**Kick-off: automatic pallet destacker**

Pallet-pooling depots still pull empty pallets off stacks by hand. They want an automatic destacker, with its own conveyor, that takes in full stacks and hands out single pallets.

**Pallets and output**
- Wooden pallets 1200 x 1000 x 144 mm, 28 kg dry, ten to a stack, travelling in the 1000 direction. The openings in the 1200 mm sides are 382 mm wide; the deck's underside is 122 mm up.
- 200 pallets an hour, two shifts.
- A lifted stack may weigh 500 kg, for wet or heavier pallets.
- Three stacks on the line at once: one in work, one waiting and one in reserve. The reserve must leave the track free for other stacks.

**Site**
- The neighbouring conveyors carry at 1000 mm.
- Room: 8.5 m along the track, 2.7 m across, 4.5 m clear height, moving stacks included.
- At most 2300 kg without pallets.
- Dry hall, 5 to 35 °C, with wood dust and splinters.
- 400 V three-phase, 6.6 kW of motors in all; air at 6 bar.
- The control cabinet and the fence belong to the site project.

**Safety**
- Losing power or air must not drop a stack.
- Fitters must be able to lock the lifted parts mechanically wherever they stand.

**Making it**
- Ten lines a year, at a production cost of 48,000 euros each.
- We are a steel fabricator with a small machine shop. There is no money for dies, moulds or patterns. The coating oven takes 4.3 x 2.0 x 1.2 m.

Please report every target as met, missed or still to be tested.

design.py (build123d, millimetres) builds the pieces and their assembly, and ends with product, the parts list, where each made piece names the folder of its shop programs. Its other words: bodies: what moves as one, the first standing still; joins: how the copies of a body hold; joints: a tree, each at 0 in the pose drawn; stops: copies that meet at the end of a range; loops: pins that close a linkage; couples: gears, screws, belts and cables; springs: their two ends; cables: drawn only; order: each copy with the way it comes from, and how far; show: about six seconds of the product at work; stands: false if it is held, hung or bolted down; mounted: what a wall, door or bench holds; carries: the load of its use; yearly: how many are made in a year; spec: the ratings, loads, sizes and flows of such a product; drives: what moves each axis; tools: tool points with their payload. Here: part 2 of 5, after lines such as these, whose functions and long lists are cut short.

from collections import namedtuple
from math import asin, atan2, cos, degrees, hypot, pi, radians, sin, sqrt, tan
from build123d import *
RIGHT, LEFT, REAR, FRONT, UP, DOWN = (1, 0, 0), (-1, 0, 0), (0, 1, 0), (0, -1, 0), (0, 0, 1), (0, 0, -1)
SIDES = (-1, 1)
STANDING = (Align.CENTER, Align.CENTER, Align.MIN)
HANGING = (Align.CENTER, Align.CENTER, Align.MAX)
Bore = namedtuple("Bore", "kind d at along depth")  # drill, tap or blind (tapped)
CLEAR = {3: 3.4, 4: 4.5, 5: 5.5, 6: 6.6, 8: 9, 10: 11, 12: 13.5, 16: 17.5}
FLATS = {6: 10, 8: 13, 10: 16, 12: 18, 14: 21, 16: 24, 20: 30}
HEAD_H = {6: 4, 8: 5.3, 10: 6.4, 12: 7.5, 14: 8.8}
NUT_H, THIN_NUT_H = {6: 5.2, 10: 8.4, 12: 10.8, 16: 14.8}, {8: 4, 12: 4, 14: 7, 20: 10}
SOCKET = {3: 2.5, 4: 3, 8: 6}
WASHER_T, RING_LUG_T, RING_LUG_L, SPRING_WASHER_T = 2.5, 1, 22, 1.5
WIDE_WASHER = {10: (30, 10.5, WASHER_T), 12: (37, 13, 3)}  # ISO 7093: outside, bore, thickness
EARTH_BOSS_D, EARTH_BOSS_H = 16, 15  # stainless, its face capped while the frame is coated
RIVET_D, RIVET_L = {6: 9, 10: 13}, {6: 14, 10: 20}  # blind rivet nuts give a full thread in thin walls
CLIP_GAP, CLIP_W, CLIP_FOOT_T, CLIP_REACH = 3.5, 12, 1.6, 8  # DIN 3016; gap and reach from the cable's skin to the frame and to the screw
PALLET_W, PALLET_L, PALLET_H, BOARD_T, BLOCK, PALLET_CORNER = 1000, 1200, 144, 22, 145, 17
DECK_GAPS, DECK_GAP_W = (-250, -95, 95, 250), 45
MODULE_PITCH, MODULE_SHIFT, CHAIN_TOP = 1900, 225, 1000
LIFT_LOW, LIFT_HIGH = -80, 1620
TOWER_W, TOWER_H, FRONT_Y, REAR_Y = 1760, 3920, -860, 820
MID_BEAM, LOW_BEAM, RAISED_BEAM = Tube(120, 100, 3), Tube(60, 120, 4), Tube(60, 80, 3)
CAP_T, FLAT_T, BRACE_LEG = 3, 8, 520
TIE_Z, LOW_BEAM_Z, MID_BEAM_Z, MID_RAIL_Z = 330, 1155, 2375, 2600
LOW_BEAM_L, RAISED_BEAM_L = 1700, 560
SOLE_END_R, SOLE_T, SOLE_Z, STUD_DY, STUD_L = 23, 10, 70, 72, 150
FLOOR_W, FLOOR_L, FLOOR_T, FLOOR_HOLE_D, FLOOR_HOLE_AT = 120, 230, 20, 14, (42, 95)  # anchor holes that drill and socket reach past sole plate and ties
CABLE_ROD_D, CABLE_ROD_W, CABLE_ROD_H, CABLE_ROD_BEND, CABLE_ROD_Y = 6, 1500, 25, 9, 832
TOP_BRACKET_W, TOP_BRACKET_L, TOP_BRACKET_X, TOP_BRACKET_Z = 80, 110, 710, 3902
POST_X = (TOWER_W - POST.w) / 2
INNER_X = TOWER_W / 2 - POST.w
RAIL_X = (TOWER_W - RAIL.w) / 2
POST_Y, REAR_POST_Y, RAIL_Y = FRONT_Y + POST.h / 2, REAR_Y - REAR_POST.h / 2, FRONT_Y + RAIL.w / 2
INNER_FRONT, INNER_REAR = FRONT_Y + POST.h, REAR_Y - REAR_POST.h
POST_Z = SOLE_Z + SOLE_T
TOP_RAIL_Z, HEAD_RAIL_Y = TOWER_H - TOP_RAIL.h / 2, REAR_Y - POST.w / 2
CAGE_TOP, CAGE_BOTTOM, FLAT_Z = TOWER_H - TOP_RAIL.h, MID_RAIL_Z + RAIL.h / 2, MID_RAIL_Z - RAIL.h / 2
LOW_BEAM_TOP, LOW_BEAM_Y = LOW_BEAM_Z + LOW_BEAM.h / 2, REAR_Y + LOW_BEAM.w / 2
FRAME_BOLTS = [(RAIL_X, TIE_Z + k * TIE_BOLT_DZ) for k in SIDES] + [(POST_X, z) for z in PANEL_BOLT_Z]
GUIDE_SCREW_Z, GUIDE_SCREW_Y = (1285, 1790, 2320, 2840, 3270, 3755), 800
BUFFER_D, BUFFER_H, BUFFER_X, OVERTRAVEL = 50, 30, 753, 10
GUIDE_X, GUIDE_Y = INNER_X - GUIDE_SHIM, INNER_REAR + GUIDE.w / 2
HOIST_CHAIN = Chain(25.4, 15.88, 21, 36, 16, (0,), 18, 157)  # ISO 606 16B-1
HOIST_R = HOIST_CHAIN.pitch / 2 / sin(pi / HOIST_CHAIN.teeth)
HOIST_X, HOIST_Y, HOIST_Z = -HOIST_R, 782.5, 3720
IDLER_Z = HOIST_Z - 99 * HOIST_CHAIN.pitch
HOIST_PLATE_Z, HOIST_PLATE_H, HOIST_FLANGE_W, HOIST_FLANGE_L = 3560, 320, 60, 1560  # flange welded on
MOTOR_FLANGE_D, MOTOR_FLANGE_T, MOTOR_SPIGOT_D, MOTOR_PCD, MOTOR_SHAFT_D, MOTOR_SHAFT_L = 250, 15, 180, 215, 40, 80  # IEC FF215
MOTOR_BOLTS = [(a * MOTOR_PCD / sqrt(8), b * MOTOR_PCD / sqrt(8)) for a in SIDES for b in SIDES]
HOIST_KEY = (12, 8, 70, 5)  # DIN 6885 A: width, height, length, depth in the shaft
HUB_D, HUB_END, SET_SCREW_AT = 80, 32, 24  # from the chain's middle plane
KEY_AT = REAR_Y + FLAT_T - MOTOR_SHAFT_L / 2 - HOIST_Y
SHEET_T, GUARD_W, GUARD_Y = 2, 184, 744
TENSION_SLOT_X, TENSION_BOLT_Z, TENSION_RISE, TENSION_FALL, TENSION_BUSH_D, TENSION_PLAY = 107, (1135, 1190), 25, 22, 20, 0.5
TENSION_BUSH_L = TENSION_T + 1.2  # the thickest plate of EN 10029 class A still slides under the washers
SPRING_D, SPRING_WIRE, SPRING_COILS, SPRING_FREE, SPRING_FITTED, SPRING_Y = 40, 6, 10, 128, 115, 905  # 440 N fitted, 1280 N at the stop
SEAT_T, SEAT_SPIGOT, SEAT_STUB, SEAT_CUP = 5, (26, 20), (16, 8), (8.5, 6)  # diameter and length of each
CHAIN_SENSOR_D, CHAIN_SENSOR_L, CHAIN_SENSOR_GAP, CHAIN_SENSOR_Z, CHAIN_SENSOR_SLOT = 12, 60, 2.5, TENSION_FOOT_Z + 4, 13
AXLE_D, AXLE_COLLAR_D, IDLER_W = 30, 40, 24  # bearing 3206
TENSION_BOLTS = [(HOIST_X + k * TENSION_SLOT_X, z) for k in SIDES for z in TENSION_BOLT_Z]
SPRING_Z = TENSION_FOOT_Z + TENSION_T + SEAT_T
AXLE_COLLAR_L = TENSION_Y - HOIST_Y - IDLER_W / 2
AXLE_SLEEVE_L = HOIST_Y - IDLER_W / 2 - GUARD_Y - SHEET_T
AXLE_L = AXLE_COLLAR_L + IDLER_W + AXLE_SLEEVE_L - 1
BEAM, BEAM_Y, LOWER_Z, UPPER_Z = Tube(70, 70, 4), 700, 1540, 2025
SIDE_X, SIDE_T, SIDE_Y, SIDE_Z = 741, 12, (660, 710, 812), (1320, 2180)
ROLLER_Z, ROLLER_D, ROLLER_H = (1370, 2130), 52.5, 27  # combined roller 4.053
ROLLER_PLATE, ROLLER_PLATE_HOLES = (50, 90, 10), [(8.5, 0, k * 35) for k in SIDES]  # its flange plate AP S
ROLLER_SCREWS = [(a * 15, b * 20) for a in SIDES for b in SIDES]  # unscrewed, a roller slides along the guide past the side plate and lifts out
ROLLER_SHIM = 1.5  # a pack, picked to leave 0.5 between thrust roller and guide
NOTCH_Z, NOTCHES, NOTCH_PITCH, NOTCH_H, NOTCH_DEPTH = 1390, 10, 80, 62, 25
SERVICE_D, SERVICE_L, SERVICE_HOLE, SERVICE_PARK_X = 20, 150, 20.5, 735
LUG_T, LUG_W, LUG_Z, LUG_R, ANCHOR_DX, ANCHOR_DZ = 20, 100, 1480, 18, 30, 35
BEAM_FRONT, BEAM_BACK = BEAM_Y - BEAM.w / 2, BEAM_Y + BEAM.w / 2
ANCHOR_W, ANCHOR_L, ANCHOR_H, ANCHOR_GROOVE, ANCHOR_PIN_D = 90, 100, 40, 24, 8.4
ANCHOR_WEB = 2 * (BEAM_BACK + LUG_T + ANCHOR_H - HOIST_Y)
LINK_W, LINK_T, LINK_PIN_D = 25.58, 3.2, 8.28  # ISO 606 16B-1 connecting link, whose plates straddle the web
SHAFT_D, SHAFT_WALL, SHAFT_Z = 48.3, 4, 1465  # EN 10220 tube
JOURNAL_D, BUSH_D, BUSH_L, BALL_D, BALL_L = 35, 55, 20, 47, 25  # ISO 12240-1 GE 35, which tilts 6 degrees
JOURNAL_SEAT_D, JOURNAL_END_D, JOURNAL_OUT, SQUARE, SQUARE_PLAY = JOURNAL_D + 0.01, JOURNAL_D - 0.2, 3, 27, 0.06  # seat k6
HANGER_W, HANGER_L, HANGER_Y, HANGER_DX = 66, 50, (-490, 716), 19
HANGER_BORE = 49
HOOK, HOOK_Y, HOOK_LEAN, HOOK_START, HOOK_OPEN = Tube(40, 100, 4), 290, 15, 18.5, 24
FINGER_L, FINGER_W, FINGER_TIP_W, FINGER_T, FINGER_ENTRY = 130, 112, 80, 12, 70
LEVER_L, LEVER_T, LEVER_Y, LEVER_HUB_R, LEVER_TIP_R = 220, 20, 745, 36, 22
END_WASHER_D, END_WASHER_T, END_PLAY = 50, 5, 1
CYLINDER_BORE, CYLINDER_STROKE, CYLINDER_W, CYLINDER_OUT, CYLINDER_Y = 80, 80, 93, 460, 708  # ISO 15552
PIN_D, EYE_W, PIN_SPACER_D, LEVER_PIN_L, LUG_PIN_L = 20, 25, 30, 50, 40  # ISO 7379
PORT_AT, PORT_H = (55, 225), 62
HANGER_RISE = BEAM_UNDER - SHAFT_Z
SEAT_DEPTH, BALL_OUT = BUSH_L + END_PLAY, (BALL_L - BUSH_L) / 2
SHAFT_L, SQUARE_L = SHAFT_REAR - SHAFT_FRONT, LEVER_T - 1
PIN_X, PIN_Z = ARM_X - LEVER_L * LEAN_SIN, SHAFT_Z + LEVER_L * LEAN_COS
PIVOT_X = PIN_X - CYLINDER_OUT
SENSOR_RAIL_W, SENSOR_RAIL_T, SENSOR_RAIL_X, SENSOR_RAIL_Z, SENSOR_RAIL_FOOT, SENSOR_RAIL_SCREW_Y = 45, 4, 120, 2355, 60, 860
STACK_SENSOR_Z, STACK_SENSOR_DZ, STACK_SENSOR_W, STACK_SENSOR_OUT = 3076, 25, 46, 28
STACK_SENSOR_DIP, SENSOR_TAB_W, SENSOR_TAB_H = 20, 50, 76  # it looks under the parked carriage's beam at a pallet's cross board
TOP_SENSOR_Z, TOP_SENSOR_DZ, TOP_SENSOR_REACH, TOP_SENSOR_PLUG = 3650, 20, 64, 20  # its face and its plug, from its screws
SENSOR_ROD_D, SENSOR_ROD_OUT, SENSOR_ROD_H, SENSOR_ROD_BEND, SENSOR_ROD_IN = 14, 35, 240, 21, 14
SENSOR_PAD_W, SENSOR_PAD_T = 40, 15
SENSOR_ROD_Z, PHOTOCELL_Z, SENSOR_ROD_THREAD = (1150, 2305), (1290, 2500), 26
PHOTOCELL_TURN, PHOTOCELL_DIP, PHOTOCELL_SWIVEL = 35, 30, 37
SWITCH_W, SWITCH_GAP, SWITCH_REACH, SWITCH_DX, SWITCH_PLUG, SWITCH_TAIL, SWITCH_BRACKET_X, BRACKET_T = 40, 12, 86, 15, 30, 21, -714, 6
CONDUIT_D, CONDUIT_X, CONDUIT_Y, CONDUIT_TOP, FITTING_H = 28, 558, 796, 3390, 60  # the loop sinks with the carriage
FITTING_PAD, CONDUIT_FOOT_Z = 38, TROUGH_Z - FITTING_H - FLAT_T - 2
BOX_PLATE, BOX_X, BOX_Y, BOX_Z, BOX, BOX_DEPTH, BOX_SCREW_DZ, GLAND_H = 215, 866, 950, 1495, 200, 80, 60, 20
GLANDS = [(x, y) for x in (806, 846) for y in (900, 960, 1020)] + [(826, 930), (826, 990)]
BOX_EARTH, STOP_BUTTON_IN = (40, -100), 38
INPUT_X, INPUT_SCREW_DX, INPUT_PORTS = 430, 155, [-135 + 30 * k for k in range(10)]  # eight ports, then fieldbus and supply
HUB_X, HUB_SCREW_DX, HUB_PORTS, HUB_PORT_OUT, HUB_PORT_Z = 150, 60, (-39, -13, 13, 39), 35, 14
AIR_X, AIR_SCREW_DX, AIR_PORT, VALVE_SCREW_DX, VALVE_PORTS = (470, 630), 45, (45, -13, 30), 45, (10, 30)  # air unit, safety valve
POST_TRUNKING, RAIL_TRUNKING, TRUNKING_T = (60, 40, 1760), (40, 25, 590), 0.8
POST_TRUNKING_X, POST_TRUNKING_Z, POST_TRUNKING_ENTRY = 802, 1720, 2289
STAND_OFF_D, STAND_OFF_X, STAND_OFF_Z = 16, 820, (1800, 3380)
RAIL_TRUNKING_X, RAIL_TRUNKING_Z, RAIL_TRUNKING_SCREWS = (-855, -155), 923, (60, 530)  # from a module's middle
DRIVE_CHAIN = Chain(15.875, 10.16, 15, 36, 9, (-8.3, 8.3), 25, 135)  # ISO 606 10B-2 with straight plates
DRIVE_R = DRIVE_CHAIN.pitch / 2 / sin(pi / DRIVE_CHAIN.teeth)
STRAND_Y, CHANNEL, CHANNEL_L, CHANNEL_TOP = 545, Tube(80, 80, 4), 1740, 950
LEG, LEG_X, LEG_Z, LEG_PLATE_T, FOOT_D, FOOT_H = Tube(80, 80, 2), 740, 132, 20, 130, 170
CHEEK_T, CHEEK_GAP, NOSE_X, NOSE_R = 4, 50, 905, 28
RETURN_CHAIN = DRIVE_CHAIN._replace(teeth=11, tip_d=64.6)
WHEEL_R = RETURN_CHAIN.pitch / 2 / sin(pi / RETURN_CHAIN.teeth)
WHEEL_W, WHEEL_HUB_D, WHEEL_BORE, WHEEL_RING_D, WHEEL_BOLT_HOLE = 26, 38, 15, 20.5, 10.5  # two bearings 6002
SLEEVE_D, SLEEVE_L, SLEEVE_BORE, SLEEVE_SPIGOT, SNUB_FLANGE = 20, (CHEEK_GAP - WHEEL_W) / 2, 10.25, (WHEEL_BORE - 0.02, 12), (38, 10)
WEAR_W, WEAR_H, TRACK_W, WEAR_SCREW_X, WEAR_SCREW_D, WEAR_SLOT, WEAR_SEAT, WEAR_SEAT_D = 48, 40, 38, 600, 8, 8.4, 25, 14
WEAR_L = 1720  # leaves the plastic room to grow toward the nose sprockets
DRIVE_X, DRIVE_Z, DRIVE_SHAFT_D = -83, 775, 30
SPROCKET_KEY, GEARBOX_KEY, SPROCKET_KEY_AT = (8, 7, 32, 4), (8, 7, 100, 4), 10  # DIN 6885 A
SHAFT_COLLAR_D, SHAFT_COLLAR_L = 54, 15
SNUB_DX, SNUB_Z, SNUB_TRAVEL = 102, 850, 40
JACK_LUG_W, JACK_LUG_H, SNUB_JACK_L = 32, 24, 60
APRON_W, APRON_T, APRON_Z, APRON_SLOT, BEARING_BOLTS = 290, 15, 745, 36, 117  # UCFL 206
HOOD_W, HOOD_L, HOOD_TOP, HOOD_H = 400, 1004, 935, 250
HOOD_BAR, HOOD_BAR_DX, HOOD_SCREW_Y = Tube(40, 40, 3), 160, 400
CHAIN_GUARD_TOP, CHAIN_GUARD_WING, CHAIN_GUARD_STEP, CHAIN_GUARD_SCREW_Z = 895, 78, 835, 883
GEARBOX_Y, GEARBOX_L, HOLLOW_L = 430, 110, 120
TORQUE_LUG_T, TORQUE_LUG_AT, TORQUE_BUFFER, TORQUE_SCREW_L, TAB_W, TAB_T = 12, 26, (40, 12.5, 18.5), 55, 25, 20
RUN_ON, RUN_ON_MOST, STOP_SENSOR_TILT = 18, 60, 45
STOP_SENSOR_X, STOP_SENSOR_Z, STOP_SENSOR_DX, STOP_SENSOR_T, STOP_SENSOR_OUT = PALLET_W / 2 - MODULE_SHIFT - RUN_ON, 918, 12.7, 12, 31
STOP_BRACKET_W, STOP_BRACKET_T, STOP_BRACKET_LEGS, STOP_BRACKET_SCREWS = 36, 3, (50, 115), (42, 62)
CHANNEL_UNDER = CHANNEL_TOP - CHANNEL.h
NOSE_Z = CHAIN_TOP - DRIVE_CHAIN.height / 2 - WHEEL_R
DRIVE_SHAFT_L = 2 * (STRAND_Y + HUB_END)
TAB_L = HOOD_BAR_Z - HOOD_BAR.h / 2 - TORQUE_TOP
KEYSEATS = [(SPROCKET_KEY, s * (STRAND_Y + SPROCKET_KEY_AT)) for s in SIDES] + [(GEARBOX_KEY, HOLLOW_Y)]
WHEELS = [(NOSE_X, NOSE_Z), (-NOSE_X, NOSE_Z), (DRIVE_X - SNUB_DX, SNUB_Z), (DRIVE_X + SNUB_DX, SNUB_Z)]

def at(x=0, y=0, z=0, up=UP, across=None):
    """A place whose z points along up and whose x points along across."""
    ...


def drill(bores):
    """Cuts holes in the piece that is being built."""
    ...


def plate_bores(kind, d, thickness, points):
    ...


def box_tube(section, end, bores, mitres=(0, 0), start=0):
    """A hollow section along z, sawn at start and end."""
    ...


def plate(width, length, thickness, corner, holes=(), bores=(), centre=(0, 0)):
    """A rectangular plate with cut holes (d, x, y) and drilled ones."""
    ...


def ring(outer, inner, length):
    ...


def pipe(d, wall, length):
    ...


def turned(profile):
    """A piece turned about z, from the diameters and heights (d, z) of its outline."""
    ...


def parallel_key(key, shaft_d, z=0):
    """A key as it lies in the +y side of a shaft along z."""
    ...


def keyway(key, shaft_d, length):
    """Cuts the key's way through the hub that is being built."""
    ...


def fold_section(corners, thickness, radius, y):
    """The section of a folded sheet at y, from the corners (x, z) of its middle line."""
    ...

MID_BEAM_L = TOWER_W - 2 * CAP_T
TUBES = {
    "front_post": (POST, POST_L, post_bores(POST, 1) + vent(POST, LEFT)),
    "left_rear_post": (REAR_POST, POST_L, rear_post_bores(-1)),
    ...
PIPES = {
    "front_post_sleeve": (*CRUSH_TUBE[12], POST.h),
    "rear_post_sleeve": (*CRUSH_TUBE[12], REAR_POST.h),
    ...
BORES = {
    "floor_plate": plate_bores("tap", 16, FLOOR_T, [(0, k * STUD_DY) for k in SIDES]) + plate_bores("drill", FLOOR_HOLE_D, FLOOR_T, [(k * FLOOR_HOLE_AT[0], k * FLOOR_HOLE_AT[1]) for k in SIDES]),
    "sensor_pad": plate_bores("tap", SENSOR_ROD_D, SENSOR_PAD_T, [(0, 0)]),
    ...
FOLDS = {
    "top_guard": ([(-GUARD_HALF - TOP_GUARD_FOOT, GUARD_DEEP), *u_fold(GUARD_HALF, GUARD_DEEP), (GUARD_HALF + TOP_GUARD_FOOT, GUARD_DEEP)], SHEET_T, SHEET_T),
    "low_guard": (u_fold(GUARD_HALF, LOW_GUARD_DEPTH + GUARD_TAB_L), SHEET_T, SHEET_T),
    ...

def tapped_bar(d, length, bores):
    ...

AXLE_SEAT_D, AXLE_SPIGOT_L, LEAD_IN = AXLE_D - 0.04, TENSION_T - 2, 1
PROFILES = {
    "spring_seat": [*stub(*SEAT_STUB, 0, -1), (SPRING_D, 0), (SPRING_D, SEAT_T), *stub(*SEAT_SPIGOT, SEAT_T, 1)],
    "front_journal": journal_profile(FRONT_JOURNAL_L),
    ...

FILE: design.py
def make_spring_seat():
    with BuildPart() as seat:
        add(turned(PROFILES["spring_seat"]))
        drill([Bore("drill", SEAT_CUP[0], (0, 0, -SEAT_STUB[1]), UP, SEAT_CUP[1])])  # takes the jack screw's tip
    return seat.part


def make_idler_axle():
    with BuildPart() as axle:
        with Locations((0, 0, -AXLE_SPIGOT_L)):
            Cylinder(AXLE_SEAT_D / 2, AXLE_SPIGOT_L + AXLE_L, align=STANDING)
        chamfer(axle.edges().filter_by(GeomType.CIRCLE), LEAD_IN)
        Cylinder(AXLE_COLLAR_D / 2, AXLE_COLLAR_L, align=STANDING)
        drill(BORES["idler_axle"])
    return axle.part


# Turned sleeves: outside, bore, length.
SLEEVES = {
    "axle_sleeve": (AXLE_COLLAR_D, AXLE_D + 0.25, AXLE_SLEEVE_L),
    "tension_bush": (TENSION_BUSH_D, 12.25, TENSION_BUSH_L),
    "lever_spacer": (PIN_SPACER_D, PIN_D + 0.25, LEVER_PIN_L - EYE_W - 1),
    "lug_spacer": (PIN_SPACER_D, PIN_D + 0.25, LUG_PIN_L - EYE_W - 1),
}


def make_axle_sleeve():
    return ring(*SLEEVES["axle_sleeve"])


def make_tension_bush():
    return ring(*SLEEVES["tension_bush"])


# ======== Carriage and hooks

def make_side_plate():
    front, end, back = (y - GUIDE_Y for y in SIDE_Y)
    low, high = (z - LOWER_Z for z in SIDE_Z)
    with BuildPart() as side:
        with BuildSketch() as outline:
            Polygon((back, low), (back, high), (end, high), (front, UPPER_Z - LOWER_Z + 50), (front, -50), (end, low), align=None)
            fillet(outline.vertices(), 6)
            with Locations(*[(back, NOTCH_Z + k * NOTCH_PITCH - LOWER_Z) for k in range(NOTCHES)]):
                RectangleRounded(2 * NOTCH_DEPTH, NOTCH_H, 6, mode=Mode.SUBTRACT)  # for the service pin; the guide's screws go in through them
        extrude(amount=SIDE_T)
        drill(BORES["side_plate"])
    return side.part


def make_lug_plate():
    """Carries the chain anchor and the tails of both cylinders."""
    low, eye = LUG_Z - LOWER_Z, PIN_Z - LOWER_Z
    with BuildPart() as lug:
        with BuildSketch():
            Polygon((LUG_W / 2, low), (LUG_W / 2, -low), (PIVOT_X - LUG_R, eye - LUG_R), (LUG_R - PIVOT_X, eye - LUG_R), (-LUG_W / 2, -low), (-LUG_W / 2, low), align=None)
            with Locations((0, eye)):
                SlotCenterToCenter(2 * PIVOT_X, 2 * LUG_R)
        extrude(amount=LUG_T)
        drill(BORES["lug_plate"])
    return lug.part


def make_chain_anchor():
    """Both ends of the hoist chain are pinned to its web by connecting links."""
    with BuildPart() as anchor:
        Box(ANCHOR_W, ANCHOR_L, ANCHOR_H, align=STANDING)
        Box(ANCHOR_GROOVE, ANCHOR_L, ANCHOR_H - ANCHOR_WEB, align=STANDING, mode=Mode.SUBTRACT)
        drill(BORES["chain_anchor"])
    return anchor.part


def make_conduit_bracket():
    """Reaches round the right lever from the top of the lower beam."""
    half, near, far, foot = FITTING_PAD / 2, 99, 127, BEAM_FRONT + 15 - CONDUIT_Y
    with BuildPart() as bracket:
        with BuildSketch() as outline:
            Polygon((-half, -half), (near, -half), (near, foot), (far, foot), (far, half), (-half, half), align=None)
            fillet(outline.vertices(), 5)
        extrude(amount=FLAT_T)
        drill(BORES["conduit_bracket"])
    return bracket.part


def make_hanger():
    with BuildPart() as hanger:
        with BuildSketch():
            Circle(HANGER_W / 2)
            Rectangle(HANGER_W, HANGER_RISE, align=(Align.CENTER, Align.MIN))
        extrude(amount=HANGER_L)
        with Locations((0, 0, HANGER_L)):
            CounterBoreHole(HANGER_BORE / 2, BUSH_D / 2, SEAT_DEPTH)
        mouths = [edge for edge in hanger.edges().filter_by(GeomType.CIRCLE) if edge.is_closed and round(edge.center().Z) in (0, HANGER_L)]
        chamfer(mouths, LEAD_IN)
        drill(BORES["hanger"])
    return hanger.part


def make_hook_shaft():
    with BuildPart() as shaft:
        add(pipe(*PIPES["hook_shaft"]))
        drill(BORES["hook_shaft"])
    return shaft.part


def make_hanger_sleeve():
    return pipe(*PIPES["hanger_sleeve"])


def make_front_journal():
    return turned(PROFILES["front_journal"])


def make_rear_journal():
    with BuildPart() as part:
        add(turned(PROFILES["rear_journal"]))
        with BuildSketch():
            Circle(JOURNAL_D)
            Rectangle(SQUARE - SQUARE_PLAY, SQUARE - SQUARE_PLAY, mode=Mode.SUBTRACT)
        extrude(amount=SQUARE_L, mode=Mode.SUBTRACT)  # square for the lever
        drill(BORES["rear_journal"])
    return part.part


def make_hook():
    with BuildPart() as hook:
        add(box_tube(*TUBES["hook"]))
        Cylinder(SHAFT_D / 2, HOOK.h, rotation=(90, 0, 0), mode=Mode.SUBTRACT)  # saddle for the shaft
    return hook.part


def make_finger():
    with BuildPart() as finger:
        with BuildSketch() as outline:
            half = [(0, FINGER_TIP_W / 2), (FINGER_ENTRY, FINGER_W / 2), (FINGER_L, FINGER_W / 2)]
            Polygon(*[(x, -y) for x, y in half], *reversed(half), align=None)
            fillet(outline.vertices(), 10)
        extrude(amount=FINGER_T)
    return finger.part


def make_lever():
    with BuildPart() as lever:
        with BuildSketch():
            add(wrap([(0, 0, LEVER_HUB_R), (LEVER_L, 0, LEVER_TIP_R)]))
            Rectangle(SQUARE, SQUARE, mode=Mode.SUBTRACT)
        extrude(amount=LEVER_T)
        drill(BORES["lever"])
    return lever.part


def make_end_plate():
    return ring(END_WASHER_D, CLEAR[10], END_WASHER_T)


def make_lever_spacer():
    return ring(*SLEEVES["lever_spacer"])


def make_lug_spacer():
    return ring(*SLEEVES["lug_spacer"])


# ======== Conveyor module

def make_cheek():
    with BuildPart() as part:
        with BuildSketch():
            SlotCenterToCenter(2 * NOSE_X, 2 * NOSE_R)
            with Locations((0, CHANNEL_TOP - NOSE_Z)):
                Rectangle(CHANNEL_L + 2, NOSE_R, align=(Align.CENTER, Align.MAX), mode=Mode.SUBTRACT)
            with GridLocations(2 * NOSE_X, 0, 2, 1):
                Circle(WHEEL_BOLT_HOLE / 2, mode=Mode.SUBTRACT)
        extrude(amount=CHEEK_T)
    return part.part


def bearing_sleeve(profile):
    with BuildPart() as sleeve:
        add(turned(profile))
        Hole(SLEEVE_BORE / 2)
    return sleeve.part


def make_roller_sleeve():
    return bearing_sleeve(PROFILES["roller_sleeve"])


def make_snub_sleeve():
    """Its wide flange bridges the apron's slot and takes the overhung sprocket's moment."""
    return bearing_sleeve(PROFILES["snub_sleeve"])


def make_jack_lug():
    return plate(JACK_LUG_W, JACK_LUG_H, FLAT_T, 2, (), BORES["jack_lug"], (JACK_LUG_W / 2 - APRON_T - SNUB_FLANGE[1] / 2, 0))


def make_stop_bracket():
    start, end = STOP_BRACKET_SCREWS[0] - RUN_ON, STOP_BRACKET_SCREWS[1] + RUN_ON_MOST - RUN_ON
    with BuildPart() as bracket:
        extrude(fold_section(*FOLDS["stop_bracket"], -STOP_BRACKET_W / 2), STOP_BRACKET_W, dir=REAR)
        with BuildSketch():
            with Locations(((start + end) / 2, 0)):
                SlotCenterToCenter(end - start, CLEAR[4])
        extrude(amount=STOP_BRACKET_T, mode=Mode.SUBTRACT)
        drill(BORES["stop_bracket"])
    return bracket.part


def make_apron():
    low, high = APRON_Z - DRIVE_Z, CHANNEL_UNDER - DRIVE_Z
    with BuildPart() as apron:
        with BuildSketch() as outline:
            half = [(APRON_W / 2 - 60, low), (APRON_W / 2, low + 70), (APRON_W / 2, high)]
            Polygon(*half, *[(-x, y) for x, y in reversed(half)], align=None)
            fillet(outline.vertices(), 8)
            with Locations((0, low / 2)):
                SlotCenterToCenter(-low, APRON_SLOT, rotation=90, mode=Mode.SUBTRACT)  # the shaft comes in from below
            with Locations((SNUB_DX, SNUB_Z - DRIVE_Z)):
                SlotCenterToCenter(SNUB_TRAVEL, CLEAR[10], mode=Mode.SUBTRACT)  # this sprocket tensions the chain
        extrude(amount=APRON_T)
        drill(BORES["apron"])
    return apron.part


def make_leg_plate():
    return plate(LEG.w, LEG.h, LEG_PLATE_T, 2 * LEG.wall, (), BORES["leg_plate"])


def make_torque_tab():
    with BuildPart() as tab:
        Box(TAB_T, TAB_W, TAB_L, align=STANDING)
        drill(BORES["torque_tab"])
    return tab.part


WEAR_FLOOR, WEAR_GROWTH = CHAIN_TOP - DRIVE_CHAIN.height - CHANNEL_TOP, 12


def make_wear_bar():
    with BuildPart() as bar:
        Box(WEAR_L, WEAR_W, WEAR_H, align=STANDING)
        with Locations((0, 0, WEAR_FLOOR)):
            Box(WEAR_L, TRACK_W, WEAR_H, align=STANDING, mode=Mode.SUBTRACT)
        for z, d in ((0, WEAR_SLOT), (WEAR_SEAT, WEAR_SEAT_D)):
            with BuildSketch(Plane.XY.offset(z)):
                with Locations((-WEAR_SCREW_X, 0)):
                    Circle(d / 2)
                with Locations((WEAR_SCREW_X, 0)):
                    SlotCenterToCenter(WEAR_GROWTH, d)  # lets the plastic grow
            extrude(amount=WEAR_H, mode=Mode.SUBTRACT)
    return bar.part


def make_drive_shaft():
    with BuildPart() as shaft:
        Cylinder(DRIVE_SHAFT_D / 2, DRIVE_SHAFT_L)
        for key, y in KEYSEATS:
            add(parallel_key(key, DRIVE_SHAFT_D, -y), mode=Mode.SUBTRACT)
    return shaft.part


def make_hood():
    with BuildPart() as hood:
        extrude(fold_section(*FOLDS["hood"], -HOOD_L / 2), HOOD_L, dir=REAR)
        drill(plate_bores("drill", CLEAR[6] + 1, SHEET_T, [(a * HOOD_BAR_DX, b * HOOD_SCREW_Y) for a in SIDES for b in SIDES]))
    return hood.part


def make_chain_guard():
    low = HOOD_TOP - HOOD_H
    with BuildPart() as guard:
        extrude(fold_section(*FOLDS["chain_guard"], 0), CHAIN_GUARD_TOP - low, dir=REAR)
        with Locations(*[(k * HOOD_W / 2, CHAIN_GUARD_STEP - low, 0) for k in SIDES]):
            Box(8 * SHEET_T, HOOD_H, CHAIN_GUARD_WING, align=(Align.CENTER, Align.MIN, Align.MIN), mode=Mode.SUBTRACT)  # the wings end under the rail
        drill(plate_bores("drill", CLEAR[6] + 1, SHEET_T, [(k * HOOD_BAR_DX, CHAIN_GUARD_SCREW_Z - low) for k in SIDES]))
    return guard.part


# ======== Bought parts

def hex_socket(flats, z):
    with BuildSketch(Plane.XY.offset(z)) as socket:
        RegularPolygon(flats / 2, 6, major_radius=False)
    return socket.sketch


def make_hex_bolt(d, length):
    with BuildPart() as bolt:
        Cylinder(d / 2, length, align=HANGING)
        extrude(hex_socket(FLATS[d], 0), HEAD_H[d])
    return bolt.part


def make_nut(d, height):
    with BuildPart() as nut:
        extrude(hex_socket(FLATS[d], 0), height)
        Hole(d / 2)
    return nut.part


def make_lock_nut(d):
    with BuildPart() as nut:
        extrude(hex_socket(FLATS[d], 0), NUT_H[d])
        with Locations((0, 0, NUT_H[d])):
            Cone(0.47 * FLATS[d], 0.4 * FLATS[d], 0.3 * d, align=STANDING)
        Hole(d / 2)
    return nut.part


def make_wide_washer(d):
    return ring(*WIDE_WASHER[d])


def make_spring_washer():
    return ring(14, 6.4, SPRING_WASHER_T)  # pressed flat


def make_rivet_nut(d):
    return ring(RIVET_D[d], d, RIVET_L[d])  # its flush head and the bulge behind the wall are left off


def make_earth_lug():
    with BuildPart() as lug:
        with BuildSketch():
            SlotCenterPoint((4, 0), (0, 0), 12)
            Circle(3.2, mode=Mode.SUBTRACT)
        extrude(amount=RING_LUG_T)
        with Locations((RING_LUG_L - 5, 0, 0)):
            Box(10, 6, 6, align=STANDING)  # crimp
    return lug.part


def make_earth_boss():
    return tapped_bar(EARTH_BOSS_D, EARTH_BOSS_H, [Bore("tap", 6, (0, 0, EARTH_BOSS_H), DOWN, 12)])


def make_cable_clip(d):
    reach = d / 2 + CLIP_REACH
    with BuildPart() as clip:
        Box(CLIP_W, reach + 5, CLIP_FOOT_T, align=(Align.CENTER, Align.MIN, Align.MIN))
        Box(CLIP_W, d / 2 + 1, CLIP_GAP + d / 2, align=(Align.CENTER, Align.MIN, Align.MIN))
        with Locations(at(0, 0, CLIP_GAP + d / 2, RIGHT)):
            Cylinder(d / 2 + 2, CLIP_W)
            Cylinder(d / 2, CLIP_W, mode=Mode.SUBTRACT)
        drill(plate_bores("drill", CLEAR[4], CLIP_FOOT_T, [(0, reach)]))
    return clip.part


BEAD, BEAD_H = 0.6, 3  # along the trunking's rims, for the lid


def trunking(width, depth, length, screws):
    """Runs along x, open toward z."""
    with BuildPart() as duct:
        with BuildSketch(Plane.YZ):
            Rectangle(width, depth, align=(Align.CENTER, Align.MIN))
            with Locations((0, depth)):
                Rectangle(width + 2 * BEAD, BEAD_H, align=(Align.CENTER, Align.MAX))
                Rectangle(width - 2 * TRUNKING_T, depth - TRUNKING_T, align=(Align.CENTER, Align.MAX), mode=Mode.SUBTRACT)
        extrude(amount=length)
        drill(plate_bores("drill", CLEAR[5], TRUNKING_T, screws))
    return duct.part


def make_rail_trunking():
    return trunking(*RAIL_TRUNKING, [(x, 0) for x in RAIL_TRUNKING_SCREWS])


def make_post_trunking():
    width, depth, _ = POST_TRUNKING
    with BuildPart() as duct:
        add(trunking(*POST_TRUNKING, [(z - POST_TRUNKING_Z, STAND_OFF_X - POST_TRUNKING_X) for z in (*STAND_OFF_Z, MID_BEAM_Z)]))
        with Locations((POST_TRUNKING_ENTRY - POST_TRUNKING_Z, -width / 2, depth)):
            Box(36, 8, 24, align=HANGING, mode=Mode.SUBTRACT)  # knock-out for the input module's cables
    return duct.part


def make_trunking_lid(width, depth, length):
    with BuildPart() as lid:
        with BuildSketch(Plane.YZ):
            with Locations((0, depth - BEAD_H / 2)):
                Rectangle(width + 2 * (BEAD + TRUNKING_T), BEAD_H + 2 * TRUNKING_T)
                Rectangle(width + 2 * BEAD, BEAD_H, mode=Mode.SUBTRACT)
                Rectangle(width, BEAD_H, align=(Align.CENTER, Align.MAX), mode=Mode.SUBTRACT)
        extrude(amount=length)
    return lid.part


def make_cap_screw(d, length):
    with BuildPart() as screw:
        Cylinder(d / 2, length, align=HANGING)
        Cylinder((1.5 * d + 1) / 2, d, align=STANDING)
        extrude(hex_socket(SOCKET[d], d), -0.55 * d, mode=Mode.SUBTRACT)
    return screw.part


def make_button_screw(length):
    with BuildPart() as screw:
        Cylinder(3, length, align=HANGING)
        Cylinder(5.25, 1, align=STANDING)
        with Locations((0, 0, 1)):
            Cone(5.25, 2.6, 2.3, align=STANDING)
        extrude(hex_socket(4, 3.3), -2, mode=Mode.SUBTRACT)
    return screw.part


def make_set_screw():
    with BuildPart() as screw:
        Cylinder(4, 20, align=HANGING)
        extrude(hex_socket(4, 0), -7.8, mode=Mode.SUBTRACT)
    return screw.part


def make_foot_stud():
    with BuildPart() as stud:
        Cylinder(8, STUD_L, align=HANGING)
    return stud.part


SHOULDER_SCREW = {8: (13, 5.5, 4, 6, 11), 12: (18, 9, 6, 10, 16), 20: (30, 14, 10, 16, 22)}  # ISO 7379: head, its height, socket, thread, its length


def make_shoulder_screw(d, length):
    head_d, head_h, socket, thread_d, thread_l = SHOULDER_SCREW[d]
    with BuildPart() as screw:
        Cylinder(thread_d / 2, thread_l, align=HANGING)
        Cylinder(d / 2 - 0.02, length, align=STANDING)
        with Locations((0, 0, length)):
            Cylinder(head_d / 2, head_h, align=STANDING)
        extrude(hex_socket(socket, length + head_h), -head_h / 2, mode=Mode.SUBTRACT)
    return screw.part


def make_torque_buffer():
    return ring(*TORQUE_BUFFER)


def make_sprocket_key():
    return parallel_key(SPROCKET_KEY, DRIVE_SHAFT_D)


def make_gearbox_key():
    return parallel_key(GEARBOX_KEY, DRIVE_SHAFT_D)


def make_hoist_key():
    return parallel_key(HOIST_KEY, MOTOR_SHAFT_D, KEY_AT)


def make_shaft_collar():
    with BuildPart() as collar:
        add(ring(SHAFT_COLLAR_D, DRIVE_SHAFT_D, SHAFT_COLLAR_L))
        Box(1.6, SHAFT_COLLAR_D, SHAFT_COLLAR_L, align=(Align.CENTER, Align.MIN, Align.MIN), mode=Mode.SUBTRACT)  # its screw across the slit is left off
    return collar.part


def wrap(wheels, grow=0):
    """The face inside a line led anticlockwise round wheels (x, y, r); it leaves those with a negative r outside."""
    wheels = [(x, y, r + grow) for x, y, r in wheels]
    following = wheels[1:] + wheels[:1]
    headings = [atan2(b[1] - a[1], b[0] - a[0]) + asin((a[2] - b[2]) / hypot(b[0] - a[0], b[1] - a[1])) for a, b in zip(wheels, following)]

    def touch(wheel, heading):
        return wheel[0] + wheel[2] * sin(heading), wheel[1] - wheel[2] * cos(heading)

    with BuildSketch() as face:
        with BuildLine():
            for k, wheel in enumerate(wheels):
                turn = (headings[k] - headings[k - 1]) % (2 * pi) - (2 * pi if wheel[2] < 0 else 0)
                ThreePointArc(*[touch(wheel, headings[k - 1] + f * turn) for f in (0, 0.5, 1)])
                Line(touch(wheel, headings[k]), touch(following[k], headings[k]))
        make_face()
    return face.sketch


def roller_chain(chain, wheels, pitch_r):
    # The chain's envelope, with room for each row of teeth; single links are left out
    reach = chain.tip_d / 2 - pitch_r + 0.05
    with BuildPart() as band:
        extrude(wrap(wheels, chain.height / 2), chain.width / 2, both=True)
        extrude(wrap(wheels, -chain.height / 2), chain.width / 2, both=True, mode=Mode.SUBTRACT)
        for x, y, r in wheels:
            with Locations(*[(x, y, z) for z in chain.rows]):
                Cylinder(abs(r) + reach, chain.tooth + 0.8, mode=Mode.SUBTRACT)
    return band.part


def make_hoist_chain():
    # The chain's path, which stands still; the way in its lifting strand is where anchor and connecting links travel
    span = HOIST_Z - IDLER_Z
    with BuildPart() as chain:
        add(roller_chain(HOIST_CHAIN, [(0, 0, HOIST_R), (0, -span, HOIST_R)], HOIST_R))
        with BuildSketch():
            with Locations((1, -span / 2)):
                SlotCenterToCenter(span, HOIST_CHAIN.tip_d + 2.1, rotation=90)  # the gap between the inner plates
        extrude(amount=HOIST_CHAIN.tooth / 2 + 0.4, both=True, mode=Mode.SUBTRACT)
        with Locations((-HOIST_R, -span / 2, 0)):
            Box(ANCHOR_GROOVE, span - HOIST_CHAIN.tip_d, LINK_W + 2 * LINK_T + 0.1, mode=Mode.SUBTRACT)
    return chain.part


def make_connecting_link():
    with BuildPart() as link:
        with BuildSketch():
            SlotCenterToCenter(HOIST_CHAIN.pitch, HOIST_CHAIN.height)
        extrude(amount=LINK_T)
        with GridLocations(HOIST_CHAIN.pitch, 0, 2, 1):
            Cylinder(LINK_PIN_D / 2, LINK_W + 2 * LINK_T, align=STANDING)  # the ends with their cotters are left off
    return link.part


def make_link_plate():
    with BuildPart() as cover:
        with BuildSketch():
            SlotCenterToCenter(HOIST_CHAIN.pitch, HOIST_CHAIN.height)
            with GridLocations(HOIST_CHAIN.pitch, 0, 2, 1):
                Circle(LINK_PIN_D / 2, mode=Mode.SUBTRACT)
        extrude(amount=LINK_T)
    return cover.part

def make_conveyor_chain():
    r = WHEEL_R
    return roller_chain(DRIVE_CHAIN, [(*WHEELS[0], r), (*WHEELS[1], r), (*WHEELS[2], -r), (DRIVE_X, DRIVE_Z, DRIVE_R), (*WHEELS[3], -r)], DRIVE_R)


def toothed_rim(chain, pitch_r):
    seat = 0.51 * chain.roller
    with BuildSketch() as rim:
        Circle(chain.tip_d / 2)
        gap = wrap([(0, 0, seat), (3 * seat, 0, 2.2 * seat)])
        with PolarLocations(pitch_r, chain.teeth):
            add(gap, mode=Mode.SUBTRACT)
    return rim.sketch


def bored_sprocket(chain, pitch_r, shaft_d, face, key):
    with BuildPart() as sprocket:
        for z in chain.rows:
            extrude(Pos(0, 0, z - chain.tooth / 2) * toothed_rim(chain, pitch_r), chain.tooth)
        with Locations((0, 0, face)):
            Cylinder(HUB_D / 2, HUB_END - face, align=STANDING)
            Cylinder(shaft_d / 2, HUB_END - face, align=STANDING, mode=Mode.SUBTRACT)
        keyway(key, shaft_d, HUB_END)
        drill([Bore("tap", 8, (0, -HUB_D / 2, SET_SCREW_AT), REAR, HUB_D / 2)])
    return sprocket.part


def make_hoist_sprocket():
    return bored_sprocket(HOIST_CHAIN, HOIST_R, MOTOR_SHAFT_D, -HUB_END, HOIST_KEY)


def make_drive_sprocket():
    return bored_sprocket(DRIVE_CHAIN, DRIVE_R, DRIVE_SHAFT_D, DRIVE_CHAIN.rows[0] - DRIVE_CHAIN.tooth / 2, SPROCKET_KEY)


def make_return_sprocket():
    with BuildPart() as sprocket:
        for z in RETURN_CHAIN.rows:
            extrude(Pos(0, 0, z) * toothed_rim(RETURN_CHAIN, WHEEL_R), RETURN_CHAIN.tooth / 2, both=True)
        Cylinder(WHEEL_HUB_D / 2, 2 * RETURN_CHAIN.rows[1])
        Hole(WHEEL_RING_D / 2 + 0.05)
    return sprocket.part


def make_return_inner_ring():
    return ring(WHEEL_RING_D, WHEEL_BORE, WHEEL_W)


def make_idler_sprocket():
    with BuildPart() as sprocket:
        extrude(toothed_rim(HOIST_CHAIN, HOIST_R), HOIST_CHAIN.tooth / 2, both=True)
        Hole(AXLE_COLLAR_D / 2 + 0.55)
    return sprocket.part


def make_idler_inner_ring():
    return ring(AXLE_COLLAR_D + 1, AXLE_D, IDLER_W)


HOIST_GLAND_X, HOIST_GLAND_Z = 170, (310, 370)


def make_hoist_gearmotor():
    with BuildPart() as case:
        Cylinder(MOTOR_SPIGOT_D / 2, 4, align=HANGING)
        Cylinder(MOTOR_FLANGE_D / 2, MOTOR_FLANGE_T, align=STANDING)
        Cylinder(85, 470, align=STANDING)
        with BuildSketch(Plane.XY.offset(55)):
            with Locations((0, -12)):
                RectangleRounded(215, 240, 45)  # gear case
        extrude(amount=175)
        with BuildSketch(Plane.XY.offset(250)):
            with PolarLocations(88, 16, 11.25):
                Rectangle(16, 5)  # cooling fins
        extrude(amount=220)
        with Locations((0, 0, 470)):
            Cylinder(98, 165, align=STANDING)  # cowl over brake, fan and encoder
        fillet(case.edges().sort_by(Axis.Z)[-1], 15)
        with Locations((-110, 0, 340)):
            Box(80, 115, 140)  # terminal box
        with Locations(*[at(-HOIST_GLAND_X, 0, z, RIGHT) for z in HOIST_GLAND_Z]):
            Cylinder(13, 20, align=STANDING)
        drill([Bore("drill", MOTOR_SHAFT_D + 0.1, (0, 0, -4), UP, 124)] + plate_bores("drill", CLEAR[12], MOTOR_FLANGE_T, MOTOR_BOLTS))
    return case.part


def make_hoist_output_shaft():
    face = REAR_Y + FLAT_T - HOIST_Y
    with BuildPart() as shaft:
        with Locations((0, 0, face - MOTOR_SHAFT_L)):
            Cylinder(MOTOR_SHAFT_D / 2, MOTOR_SHAFT_L + 119.9, align=STANDING)
        chamfer(shaft.edges().sort_by(Axis.Z)[0], LEAD_IN)
        add(make_hoist_key(), mode=Mode.SUBTRACT)
    return shaft.part


CONVEYOR_GLAND = (40, 98, 180)


def make_conveyor_gearmotor():
    with BuildPart() as case:
        with BuildSketch():
            with Locations((55, 0)):
                RectangleRounded(262, 164, 25)
        extrude(amount=GEARBOX_L)
        with Locations(*[(HOOD_BAR_DX, k * (TORQUE_LUG_T / 2 + 50), 0) for k in SIDES]):
            Box(60, 100, 2 * TORQUE_LUG_AT, align=STANDING, mode=Mode.SUBTRACT)  # leaves the torque lug
        with Locations((112, 0, GEARBOX_L)):
            Cylinder(64, 180, align=STANDING)
        with BuildSketch(Plane((112, 0, 120))):
            with PolarLocations(66, 12, 15):
                Rectangle(12, 4)  # cooling fins
        extrude(amount=170)
        with Locations((112, 0, 290)):
            Cylinder(75, 80, align=STANDING)  # fan cowl
        with Locations((98, 85, CONVEYOR_GLAND[2])):
            Box(80, 74, 100)  # terminal box
        with Locations(at(*CONVEYOR_GLAND, RIGHT)):
            Cylinder(11, 20, align=STANDING)
        drill([Bore("drill", 45.1, (0, 0, 0), UP, GEARBOX_L), Bore("drill", 14, (HOOD_BAR_DX, -TORQUE_LUG_T / 2, TORQUE_LUG_AT), REAR, TORQUE_LUG_T)])
    return case.part


def make_hollow_shaft():
    with BuildPart() as shaft:
        Cylinder(22.5, HOLLOW_L)
        Hole(DRIVE_SHAFT_D / 2)
        keyway(GEARBOX_KEY, DRIVE_SHAFT_D, HOLLOW_L)
    return shaft.part


BEARING_FLANGE_T = 13


def make_bearing_housing():
    with BuildPart() as housing:
        extrude(wrap([(BEARING_BOLTS / 2, 0, 15.5), (0, 0, 40), (-BEARING_BOLTS / 2, 0, 15.5), (0, 0, 40)]), BEARING_FLANGE_T, dir=UP)
        Cylinder(38, 31, align=STANDING)
        Hole(22.05)
        with GridLocations(BEARING_BOLTS, 0, 2, 1):
            Hole(8)
    return housing.part


def make_bearing_inner_ring():
    return ring(44, DRIVE_SHAFT_D, 38)


def make_roller_stud():
    """The fixed part of a combined roller: its flange plate, its pin, and the small roller that runs on the guide's web."""
    with BuildPart() as stud:
        with Locations((0, 0, -ROLLER_PLATE[2])):
            add(plate(*ROLLER_PLATE, 3, ROLLER_PLATE_HOLES, plate_bores("tap", 8, ROLLER_PLATE[2], ROLLER_SCREWS)))
        Cylinder(20, 4.9, align=STANDING)
        Cylinder(15, 24, align=STANDING)
        with Locations((0, 0, 22.1)):
            Cylinder(20, 2.4, align=STANDING)
        with Locations((0, 0, ROLLER_H - 7)):
            Cylinder(7, 12, rotation=(0, 90, 0))
    return stud.part


def make_roller_shim():
    return plate(*ROLLER_PLATE[:2], ROLLER_SHIM, 3, ROLLER_PLATE_HOLES + [(CLEAR[8], x, y) for x, y in ROLLER_SCREWS])


def make_guide_roller():
    return ring(ROLLER_D, 30.1, 17)


def make_bush():
    """The outer ring of a spherical plain bearing."""
    with BuildPart() as bush:
        Cylinder(BUSH_D / 2, BUSH_L)
        Sphere(BALL_D / 2 + 0.05, mode=Mode.SUBTRACT)
    return bush.part


def make_bush_ball():
    with BuildPart() as ball:
        Sphere(BALL_D / 2)
        Cylinder(BALL_D, BALL_L, mode=Mode.INTERSECT)
        Hole(JOURNAL_D / 2)
    return ball.part


PISTON_T, BARREL_FROM, BARREL_TO, CHAMBER_FROM = 30, 36, 244, 85


def make_cylinder_barrel():
    with BuildPart() as barrel:
        with BuildSketch(Plane.YZ):
            Circle(28)
            Rectangle(56, BARREL_FROM, align=(Align.CENTER, Align.MIN))
            Circle(PIN_D / 2 + 0.01, mode=Mode.SUBTRACT)
        extrude(amount=EYE_W / 2, both=True)
        for start, end, width in ((BARREL_FROM - 12, 72, CYLINDER_W), (72, 208, CYLINDER_W - 4), (208, BARREL_TO, CYLINDER_W)):
            with BuildSketch(Plane.XY.offset(start)):
                RectangleRounded(width, width, 10)
            extrude(amount=end - start)
        with Locations((0, 0, BARREL_TO)):
            Cylinder(22.5, 33, align=STANDING)
        with Locations(*[at(0, PORT_H, z, FRONT) for z in PORT_AT]):
            Cylinder(10, 20, align=STANDING)  # flow controls
        with Locations(at(CYLINDER_W / 2, 0, PORT_AT[1], RIGHT)):
            Cylinder(16, 20, align=STANDING)  # end lock: a sprung pin holds the rod out until air comes to draw it in
        drill([Bore("drill", CYLINDER_BORE, (0, 0, CHAMBER_FROM), UP, CYLINDER_STROKE + PISTON_T), Bore("drill", 25.1, (0, 0, CHAMBER_FROM), UP, 200)])
    return barrel.part


def make_cylinder_rod():
    piston = CHAMBER_FROM + CYLINDER_STROKE
    with BuildPart() as rod:
        with Locations((0, 0, piston)):
            Cylinder(CYLINDER_BORE / 2 - 0.05, PISTON_T, align=STANDING)
            Cylinder(12.4, CYLINDER_OUT - piston - 20, align=STANDING)
        extrude(hex_socket(30, CYLINDER_OUT - 77), 45)
        with Locations(at(0, 0, CYLINDER_OUT, RIGHT)):
            Cylinder(25, EYE_W)
            Cylinder(PIN_D / 2 + 0.01, EYE_W, mode=Mode.SUBTRACT)
    return rod.part


UNIT_FOOT_T, VALVE_H = 4, 55


def make_valve():
    with BuildPart() as valve:
        Box(2 * VALVE_SCREW_DX + 16, 40, UNIT_FOOT_T, align=STANDING)
        Box(76, 40, VALVE_H - 12, align=STANDING)
        with Locations(*[(s * x, 0, 0) for s in SIDES for x in VALVE_PORTS]):
            Cylinder(7, VALVE_H, align=STANDING)
        drill(plate_bores("drill", CLEAR[4], UNIT_FOOT_T, [(k * VALVE_SCREW_DX, 0) for k in SIDES]))
    return valve.part


def make_air_unit():
    with BuildPart() as unit:
        Box(2 * AIR_SCREW_DX + 20, 40, UNIT_FOOT_T, align=STANDING)
        Box(60, 40, 55, align=STANDING)
        with Locations(at(0, 45, 30, FRONT)):
            Cylinder(18, 140, align=STANDING)  # regulator knob above, filter bowl below
        with Locations((0, 0, 55)):
            Cylinder(19, 15, align=STANDING)  # gauge
        with Locations(at(0, *AIR_PORT[1:], RIGHT)):
            Cylinder(6.5, 2 * AIR_PORT[0])  # inlet and outlet fittings
        drill(plate_bores("drill", CLEAR[6], UNIT_FOOT_T, [(k * AIR_SCREW_DX, 0) for k in SIDES]))
    return unit.part


SAFETY_PLUG = (0, -55, 45)


def make_safety_valve():
    with BuildPart() as valve:
        Box(2 * AIR_SCREW_DX + 20, 40, UNIT_FOOT_T, align=STANDING)
        with Locations((0, -5, 0)):
            Box(70, 60, 60, align=STANDING)
        with Locations(at(0, *AIR_PORT[1:], RIGHT)):
            Cylinder(6.5, 2 * AIR_PORT[0])  # inlet and outlet fittings
        with Locations(at(*SAFETY_PLUG, REAR)):
            Cylinder(7.5, 20, align=STANDING)  # M12 plug
        with Locations(*[at(k * 22, -35, 18, FRONT) for k in SIDES]):
            Cylinder(10, 35, align=STANDING)  # silencers
        drill(plate_bores("drill", CLEAR[6], UNIT_FOOT_T, [(k * AIR_SCREW_DX, 0) for k in SIDES]))
    return valve.part


def make_carriage_hub():
    with BuildPart() as hub:
        Box(2 * HUB_SCREW_DX + 16, 30, UNIT_FOOT_T, align=STANDING)
        Box(2 * HUB_SCREW_DX - 16, 30, 25, align=STANDING)
        with Locations(*[at(x, HUB_PORT_OUT, HUB_PORT_Z, FRONT) for x in HUB_PORTS], at(HUB_PORTS[-1], -HUB_PORT_OUT, HUB_PORT_Z, REAR)):
            Cylinder(7.5, 20, align=STANDING)  # four M12 sockets and the IO-Link plug
        drill(plate_bores("drill", CLEAR[4], UNIT_FOOT_T, [(k * HUB_SCREW_DX, 0) for k in SIDES]))
    return hub.part


def make_chain_sensor():
    with BuildPart() as sensor:
        Cylinder(CHAIN_SENSOR_D / 2, CHAIN_SENSOR_L, align=STANDING)
    return sensor.part


def make_input_module():
    with BuildPart() as module:
        Box(2 * INPUT_SCREW_DX + 16, 50, UNIT_FOOT_T, align=STANDING)
        Box(2 * INPUT_SCREW_DX - 16, 50, 30, align=STANDING)
        with Locations(*[at(x, -25, 17, FRONT) for x in INPUT_PORTS]):
            Cylinder(7.5, 20, align=STANDING)  # M12 sockets
        drill(plate_bores("drill", CLEAR[6], UNIT_FOOT_T, [(k * INPUT_SCREW_DX, 0) for k in SIDES]))
    return module.part


def make_connection_box():
    with BuildPart() as box:
        with BuildSketch():
            RectangleRounded(BOX, BOX, 6)
        extrude(amount=4 - BOX_DEPTH)
        with BuildSketch(Plane.XY.offset(4 - BOX_DEPTH)):
            RectangleRounded(BOX - 6, BOX - 6, 5)  # lid
        extrude(amount=-4)
        with Locations(*[at(y - BOX_Y, k * BOX / 2, x - BOX_X, (0, k, 0)) for x, y in GLANDS for k in SIDES]):
            Cylinder(11, GLAND_H, align=STANDING)
        with Locations((0, 45, -BOX_DEPTH)):
            Box(95, 43, 20, align=HANGING)  # socket for the cabinet's cable
        drill([Bore("tap", 6, (0, k * BOX_SCREW_DZ, 0), DOWN, 10) for k in SIDES] + [Bore("tap", 22, (BOX / 2, 0, -STOP_BUTTON_IN), LEFT, 25)])
    return box.part


def make_stop_button():
    with BuildPart() as button:
        Cylinder(11, 20, align=HANGING)
        Cylinder(15, 18, align=STANDING)
        with Locations((0, 0, 18)):
            Cylinder(20, 14, align=STANDING)
        chamfer(button.edges().sort_by(Axis.Z)[-1], 4)
    return button.part


def make_limit_switch():
    with BuildPart() as switch:
        with Locations((0, SWITCH_REACH + SWITCH_W / 2, 0)):
            Box(SWITCH_W, 118, SWITCH_W, align=(Align.CENTER, Align.MAX, Align.MIN))
        with Locations(at(0, -SWITCH_TAIL - 8, SWITCH_W / 2, REAR)):
            Cylinder(7.5, 20, align=STANDING)  # angled M12 plug
        with Locations(at(-SWITCH_PLUG, -SWITCH_TAIL, SWITCH_W / 2, RIGHT)):
            Cylinder(6, SWITCH_PLUG, align=STANDING)
        drill(plate_bores("drill", CLEAR[5], SWITCH_W, [(k * SWITCH_DX, y) for k in SIDES for y in (0, 60)]))
    return switch.part


def make_stop_sensor():
    with BuildPart() as sensor:
        with Locations((0, -6.5, 0)):
            Box(32, 21, STOP_SENSOR_T, align=STANDING)
        drill(plate_bores("drill", CLEAR[3], STOP_SENSOR_T, [(k * STOP_SENSOR_DX, 0) for k in SIDES])
              + [Bore("drill", 7, (k * 4.5, 4, STOP_SENSOR_T / 2), FRONT, 0.5) for k in SIDES])  # lenses
    return sensor.part


def make_top_sensor():
    with BuildPart() as sensor:
        with Locations((TOP_SENSOR_REACH, 0, 0)):
            Box(74, 60, SWITCH_W, align=(Align.MAX, Align.CENTER, Align.MIN))
        with Locations(at(TOP_SENSOR_PLUG, -50, SWITCH_W / 2, REAR)):
            Cylinder(7.5, 20, align=STANDING)  # M12 plug
        drill(plate_bores("drill", CLEAR[4], SWITCH_W, [(0, k * TOP_SENSOR_DZ) for k in SIDES]))
    return sensor.part


def make_stack_sensor():
    """Lies on its side on z = 0 and looks toward -x."""
    with BuildPart() as sensor:
        Box(26, 85, STACK_SENSOR_W, align=STANDING)
        fillet(sensor.edges().filter_by(Axis.X).group_by(Axis.Z)[-1], 10)
        drill([Bore("tap", 6, (0, k * STACK_SENSOR_DZ, 0), UP, 14) for k in SIDES] + [Bore("tap", 12, (0, -8, STACK_SENSOR_W), DOWN, 10)]
              + [Bore("drill", 16, (-13, y, STACK_SENSOR_W / 2), RIGHT, 1) for y in (-10, -28)])  # lenses
    return sensor.part


def make_sensor_plug():
    with BuildPart() as plug:
        Cylinder(6, 16)
        with Locations((0, 0, 8)):
            Cylinder(7.5, 12, align=STANDING)
        with Locations((0, 0, 20)):
            Box(20, 40, 26, align=STANDING)
    return plug.part


def make_photocell(dip):
    with BuildPart() as cell:
        with Locations((12, 0, 0)):
            Box(50, 24, 24)  # rod clamp
        Hole(SENSOR_ROD_D / 2)
        Box(14, 1.5, 24, align=(Align.MAX, Align.CENTER, Align.CENTER), mode=Mode.SUBTRACT)
        with Locations(Pos(PHOTOCELL_SWIVEL, 0, 0) * Rot(0, dip, 0)):
            Cylinder(14, 30, rotation=(90, 0, 0))  # swivel, locked as set
            Box(66, 26, 46, align=(Align.MIN, Align.CENTER, Align.CENTER))
            drill([Bore("drill", 16, (66, 0, k * 10), LEFT, 1) for k in SIDES])  # lenses
    return cell.part


def make_conduit_fitting():
    with BuildPart() as fitting:
        Cylinder(12.5, 12, align=HANGING)
        Cylinder(18, FITTING_H, align=STANDING)
        Hole(9.5)
    return fitting.part


def make_buffer():
    with BuildPart() as buffer:
        Cylinder(BUFFER_D / 2, BUFFER_H, align=STANDING)
        Cylinder(5, 20, align=HANGING)
    return buffer.part


def make_service_pin():
    with BuildPart() as pin:
        Cylinder(SERVICE_D / 2, SERVICE_L, align=HANGING)
        chamfer(pin.edges().sort_by(Axis.Z)[0], LEAD_IN)
        Cylinder(13, 12, align=STANDING)
        with Locations((0, 0, 12)):
            Cylinder(18, 6, align=STANDING)  # grip
    return pin.part


def make_levelling_foot():
    with BuildPart() as foot:
        with BuildSketch(Plane.XZ):
            Polygon((0, 0), (FOOT_D / 2, 0), (FOOT_D / 2, 12), (FOOT_D / 2 - 8, 18), (20, 28), (10, 42), (10, FOOT_H), (0, FOOT_H), align=None)
        revolve(axis=Axis.Z)
        extrude(hex_socket(24, 42), 12)
        drill(plate_bores("drill", 13, 30, [(0, k * 54) for k in SIDES]))  # for floor anchors, clear of the leg
    return foot.part


def make_pallet():
    grid = (PALLET_W - BLOCK) / 2, (PALLET_L - BLOCK) / 2
    with BuildPart() as pallet:
        with GridLocations(grid[0], 0, 3, 1):
            Box(BLOCK, PALLET_L, BOARD_T, align=STANDING)  # runners
        with GridLocations(*grid, 3, 3):
            Box(BLOCK, BLOCK, PALLET_H - 2 * BOARD_T, align=STANDING)
        with Locations((0, 0, PALLET_H - BOARD_T)):
            with GridLocations(0, grid[1], 1, 3):
                Box(PALLET_W, BLOCK, BOARD_T, align=HANGING)  # cross boards
            Box(PALLET_W, PALLET_L, BOARD_T, align=STANDING)  # deck
            with Locations(*[(x, 0) for x in DECK_GAPS]):
                Box(DECK_GAP_W, PALLET_L, BOARD_T, align=STANDING, mode=Mode.SUBTRACT)
        chamfer(pallet.edges().filter_by(Axis.Z).group_by(SortBy.LENGTH)[-1], PALLET_CORNER)
    return pallet.part


# ======== Where the copies stand

def brace_places(corners):
    """corners: each a corner of a panel and the level way from it into the panel."""
    places = []
    for x, y, level in corners:
        for z, upright in ((CAGE_TOP, Vector(DOWN)), (CAGE_BOTTOM, Vector(UP))):
            start = Vector(x, y, z) + Vector(level) * BRACE_LEG
            places.append(Plane(start, Vector(level) + upright, upright - Vector(level)).location)
    return places


def beam_caps(length, y, z):
    return [at(s * length / 2, y, z, (s, 0, 0)) for s in SIDES]


FEET = [(s * POST_X, y) for y in (POST_Y, REAR_POST_Y) for s in SIDES]
STUDS = [(x, y + k * STUD_DY) for x, y in FEET for k in SIDES]
PANEL_FRONT, PANEL_REAR = INNER_FRONT + FLAT_T, INNER_REAR - FLAT_T
MID_BEAM_Y, RAISED_BEAM_Z = REAR_Y + MID_BEAM.w / 2, LOW_BEAM_TOP + RAISED_BEAM.h / 2
STOP_TOP = SIDE_Z[0] + LIFT_LOW - OVERTRAVEL - BUFFER_H
SPRING_TOP = SPRING_Z + SPRING_FITTED
GUIDE_SCREWS = [(s, z) for s in SIDES for z in GUIDE_SCREW_Z]
STACK_SENSOR = at(SENSOR_RAIL_X + SENSOR_RAIL_W / 2, REAR_Y + STACK_SENSOR_OUT, STACK_SENSOR_Z, RIGHT) * Rot(0, 0, STACK_SENSOR_DIP)
PHOTOCELLS = [at(INNER_X - SENSOR_PAD_T - SENSOR_ROD_OUT, POST_Y, z) * Rot(0, 0, turn) for z, turn in zip(PHOTOCELL_Z, (90, 180 - PHOTOCELL_TURN))]
HOIST_AXIS = at(HOIST_X, HOIST_Y, HOIST_Z, REAR, LEFT)
TOWER_EARTH = at(BOX_X + BRACKET_T, BOX_Y + BOX_EARTH[0], BOX_Z + BOX_EARTH[1], RIGHT, DOWN)

TOWER = {
    "Floor plate": [at(x, y) if x * y > 0 else at(x, y, FLOOR_T, DOWN) for x, y in FEET],  # turned over where a tie would stand above an anchor
    "Foot stud": [at(x, y, STUD_L + 1) for x, y in STUDS],
    "Foot nut": [at(x, y, z) for z in (SOLE_Z - NUT_H[16], POST_Z) for x, y in STUDS],
    "Sole plate": [at(x, y, SOLE_Z) for x, y in FEET],
    "Front post": [at(s * POST_X, POST_Y, POST_Z, UP, (s, 0, 0)) for s in SIDES],
    "Left rear post": [at(*FEET[2], POST_Z)],
    "Right rear post": [at(*FEET[3], POST_Z)],
    "Front post sleeve": [at(s * x, INNER_FRONT, z, FRONT) for s in SIDES for x, z in FRAME_BOLTS],
    "Rear post sleeve": [at(s * x, REAR_Y, z, FRONT) for s in SIDES for x, z in FRAME_BOLTS],
    "Front post cap": [at(x, y, TOWER_H - CAP_T) for x, y in FEET[:2]],
    "Rear post cap": [at(x, y, TOWER_H - CAP_T) for x, y in FEET[2:]],
    "Front top rail": [at(-INNER_X, POST_Y, TOP_RAIL_Z, RIGHT)],
    "Top bracket": [at(TOP_BRACKET_X, INNER_FRONT + TOP_BRACKET_L / 2, TOP_BRACKET_Z)],
    "Front rail": [at(-INNER_X, RAIL_Y, z, RIGHT) for z in (MID_RAIL_Z, TIE_Z)],
    "Brace": brace_places([(s * INNER_X, RAIL_Y, (-s, 0, 0)) for s in SIDES]
                          + [(s * RAIL_X, y, way) for s in SIDES for y, way in ((PANEL_FRONT, REAR), (PANEL_REAR, FRONT))]),
    "Head rail": [at(-INNER_X, HEAD_RAIL_Y, TOP_RAIL_Z, RIGHT)],
    "Hoist plate": [at(0, REAR_Y + FLAT_T, HOIST_Z, FRONT)],
    "Hoist flange": [at(0, REAR_Y + FLAT_T, HOIST_PLATE_Z)],
    "Middle beam": [at(-MID_BEAM_L / 2, MID_BEAM_Y, MID_BEAM_Z, RIGHT)],
    "Middle beam cap": beam_caps(MID_BEAM_L, MID_BEAM_Y, MID_BEAM_Z),
    "Cable rod": [at(0, CABLE_ROD_Y, MID_BEAM_Z - MID_BEAM.h / 2, DOWN)],
    "Low beam": [at(-LOW_BEAM_L / 2, LOW_BEAM_Y, LOW_BEAM_Z, RIGHT)],
    "Low beam sleeve": [at(x, REAR_Y, z, REAR) for x, z in TENSION_BOLTS],
    "Low beam cap": beam_caps(LOW_BEAM_L, LOW_BEAM_Y, LOW_BEAM_Z),
    "Raised beam": [at(-RAISED_BEAM_L / 2, LOW_BEAM_Y, RAISED_BEAM_Z, RIGHT)],
    "Raised beam cap": beam_caps(RAISED_BEAM_L, LOW_BEAM_Y, RAISED_BEAM_Z),
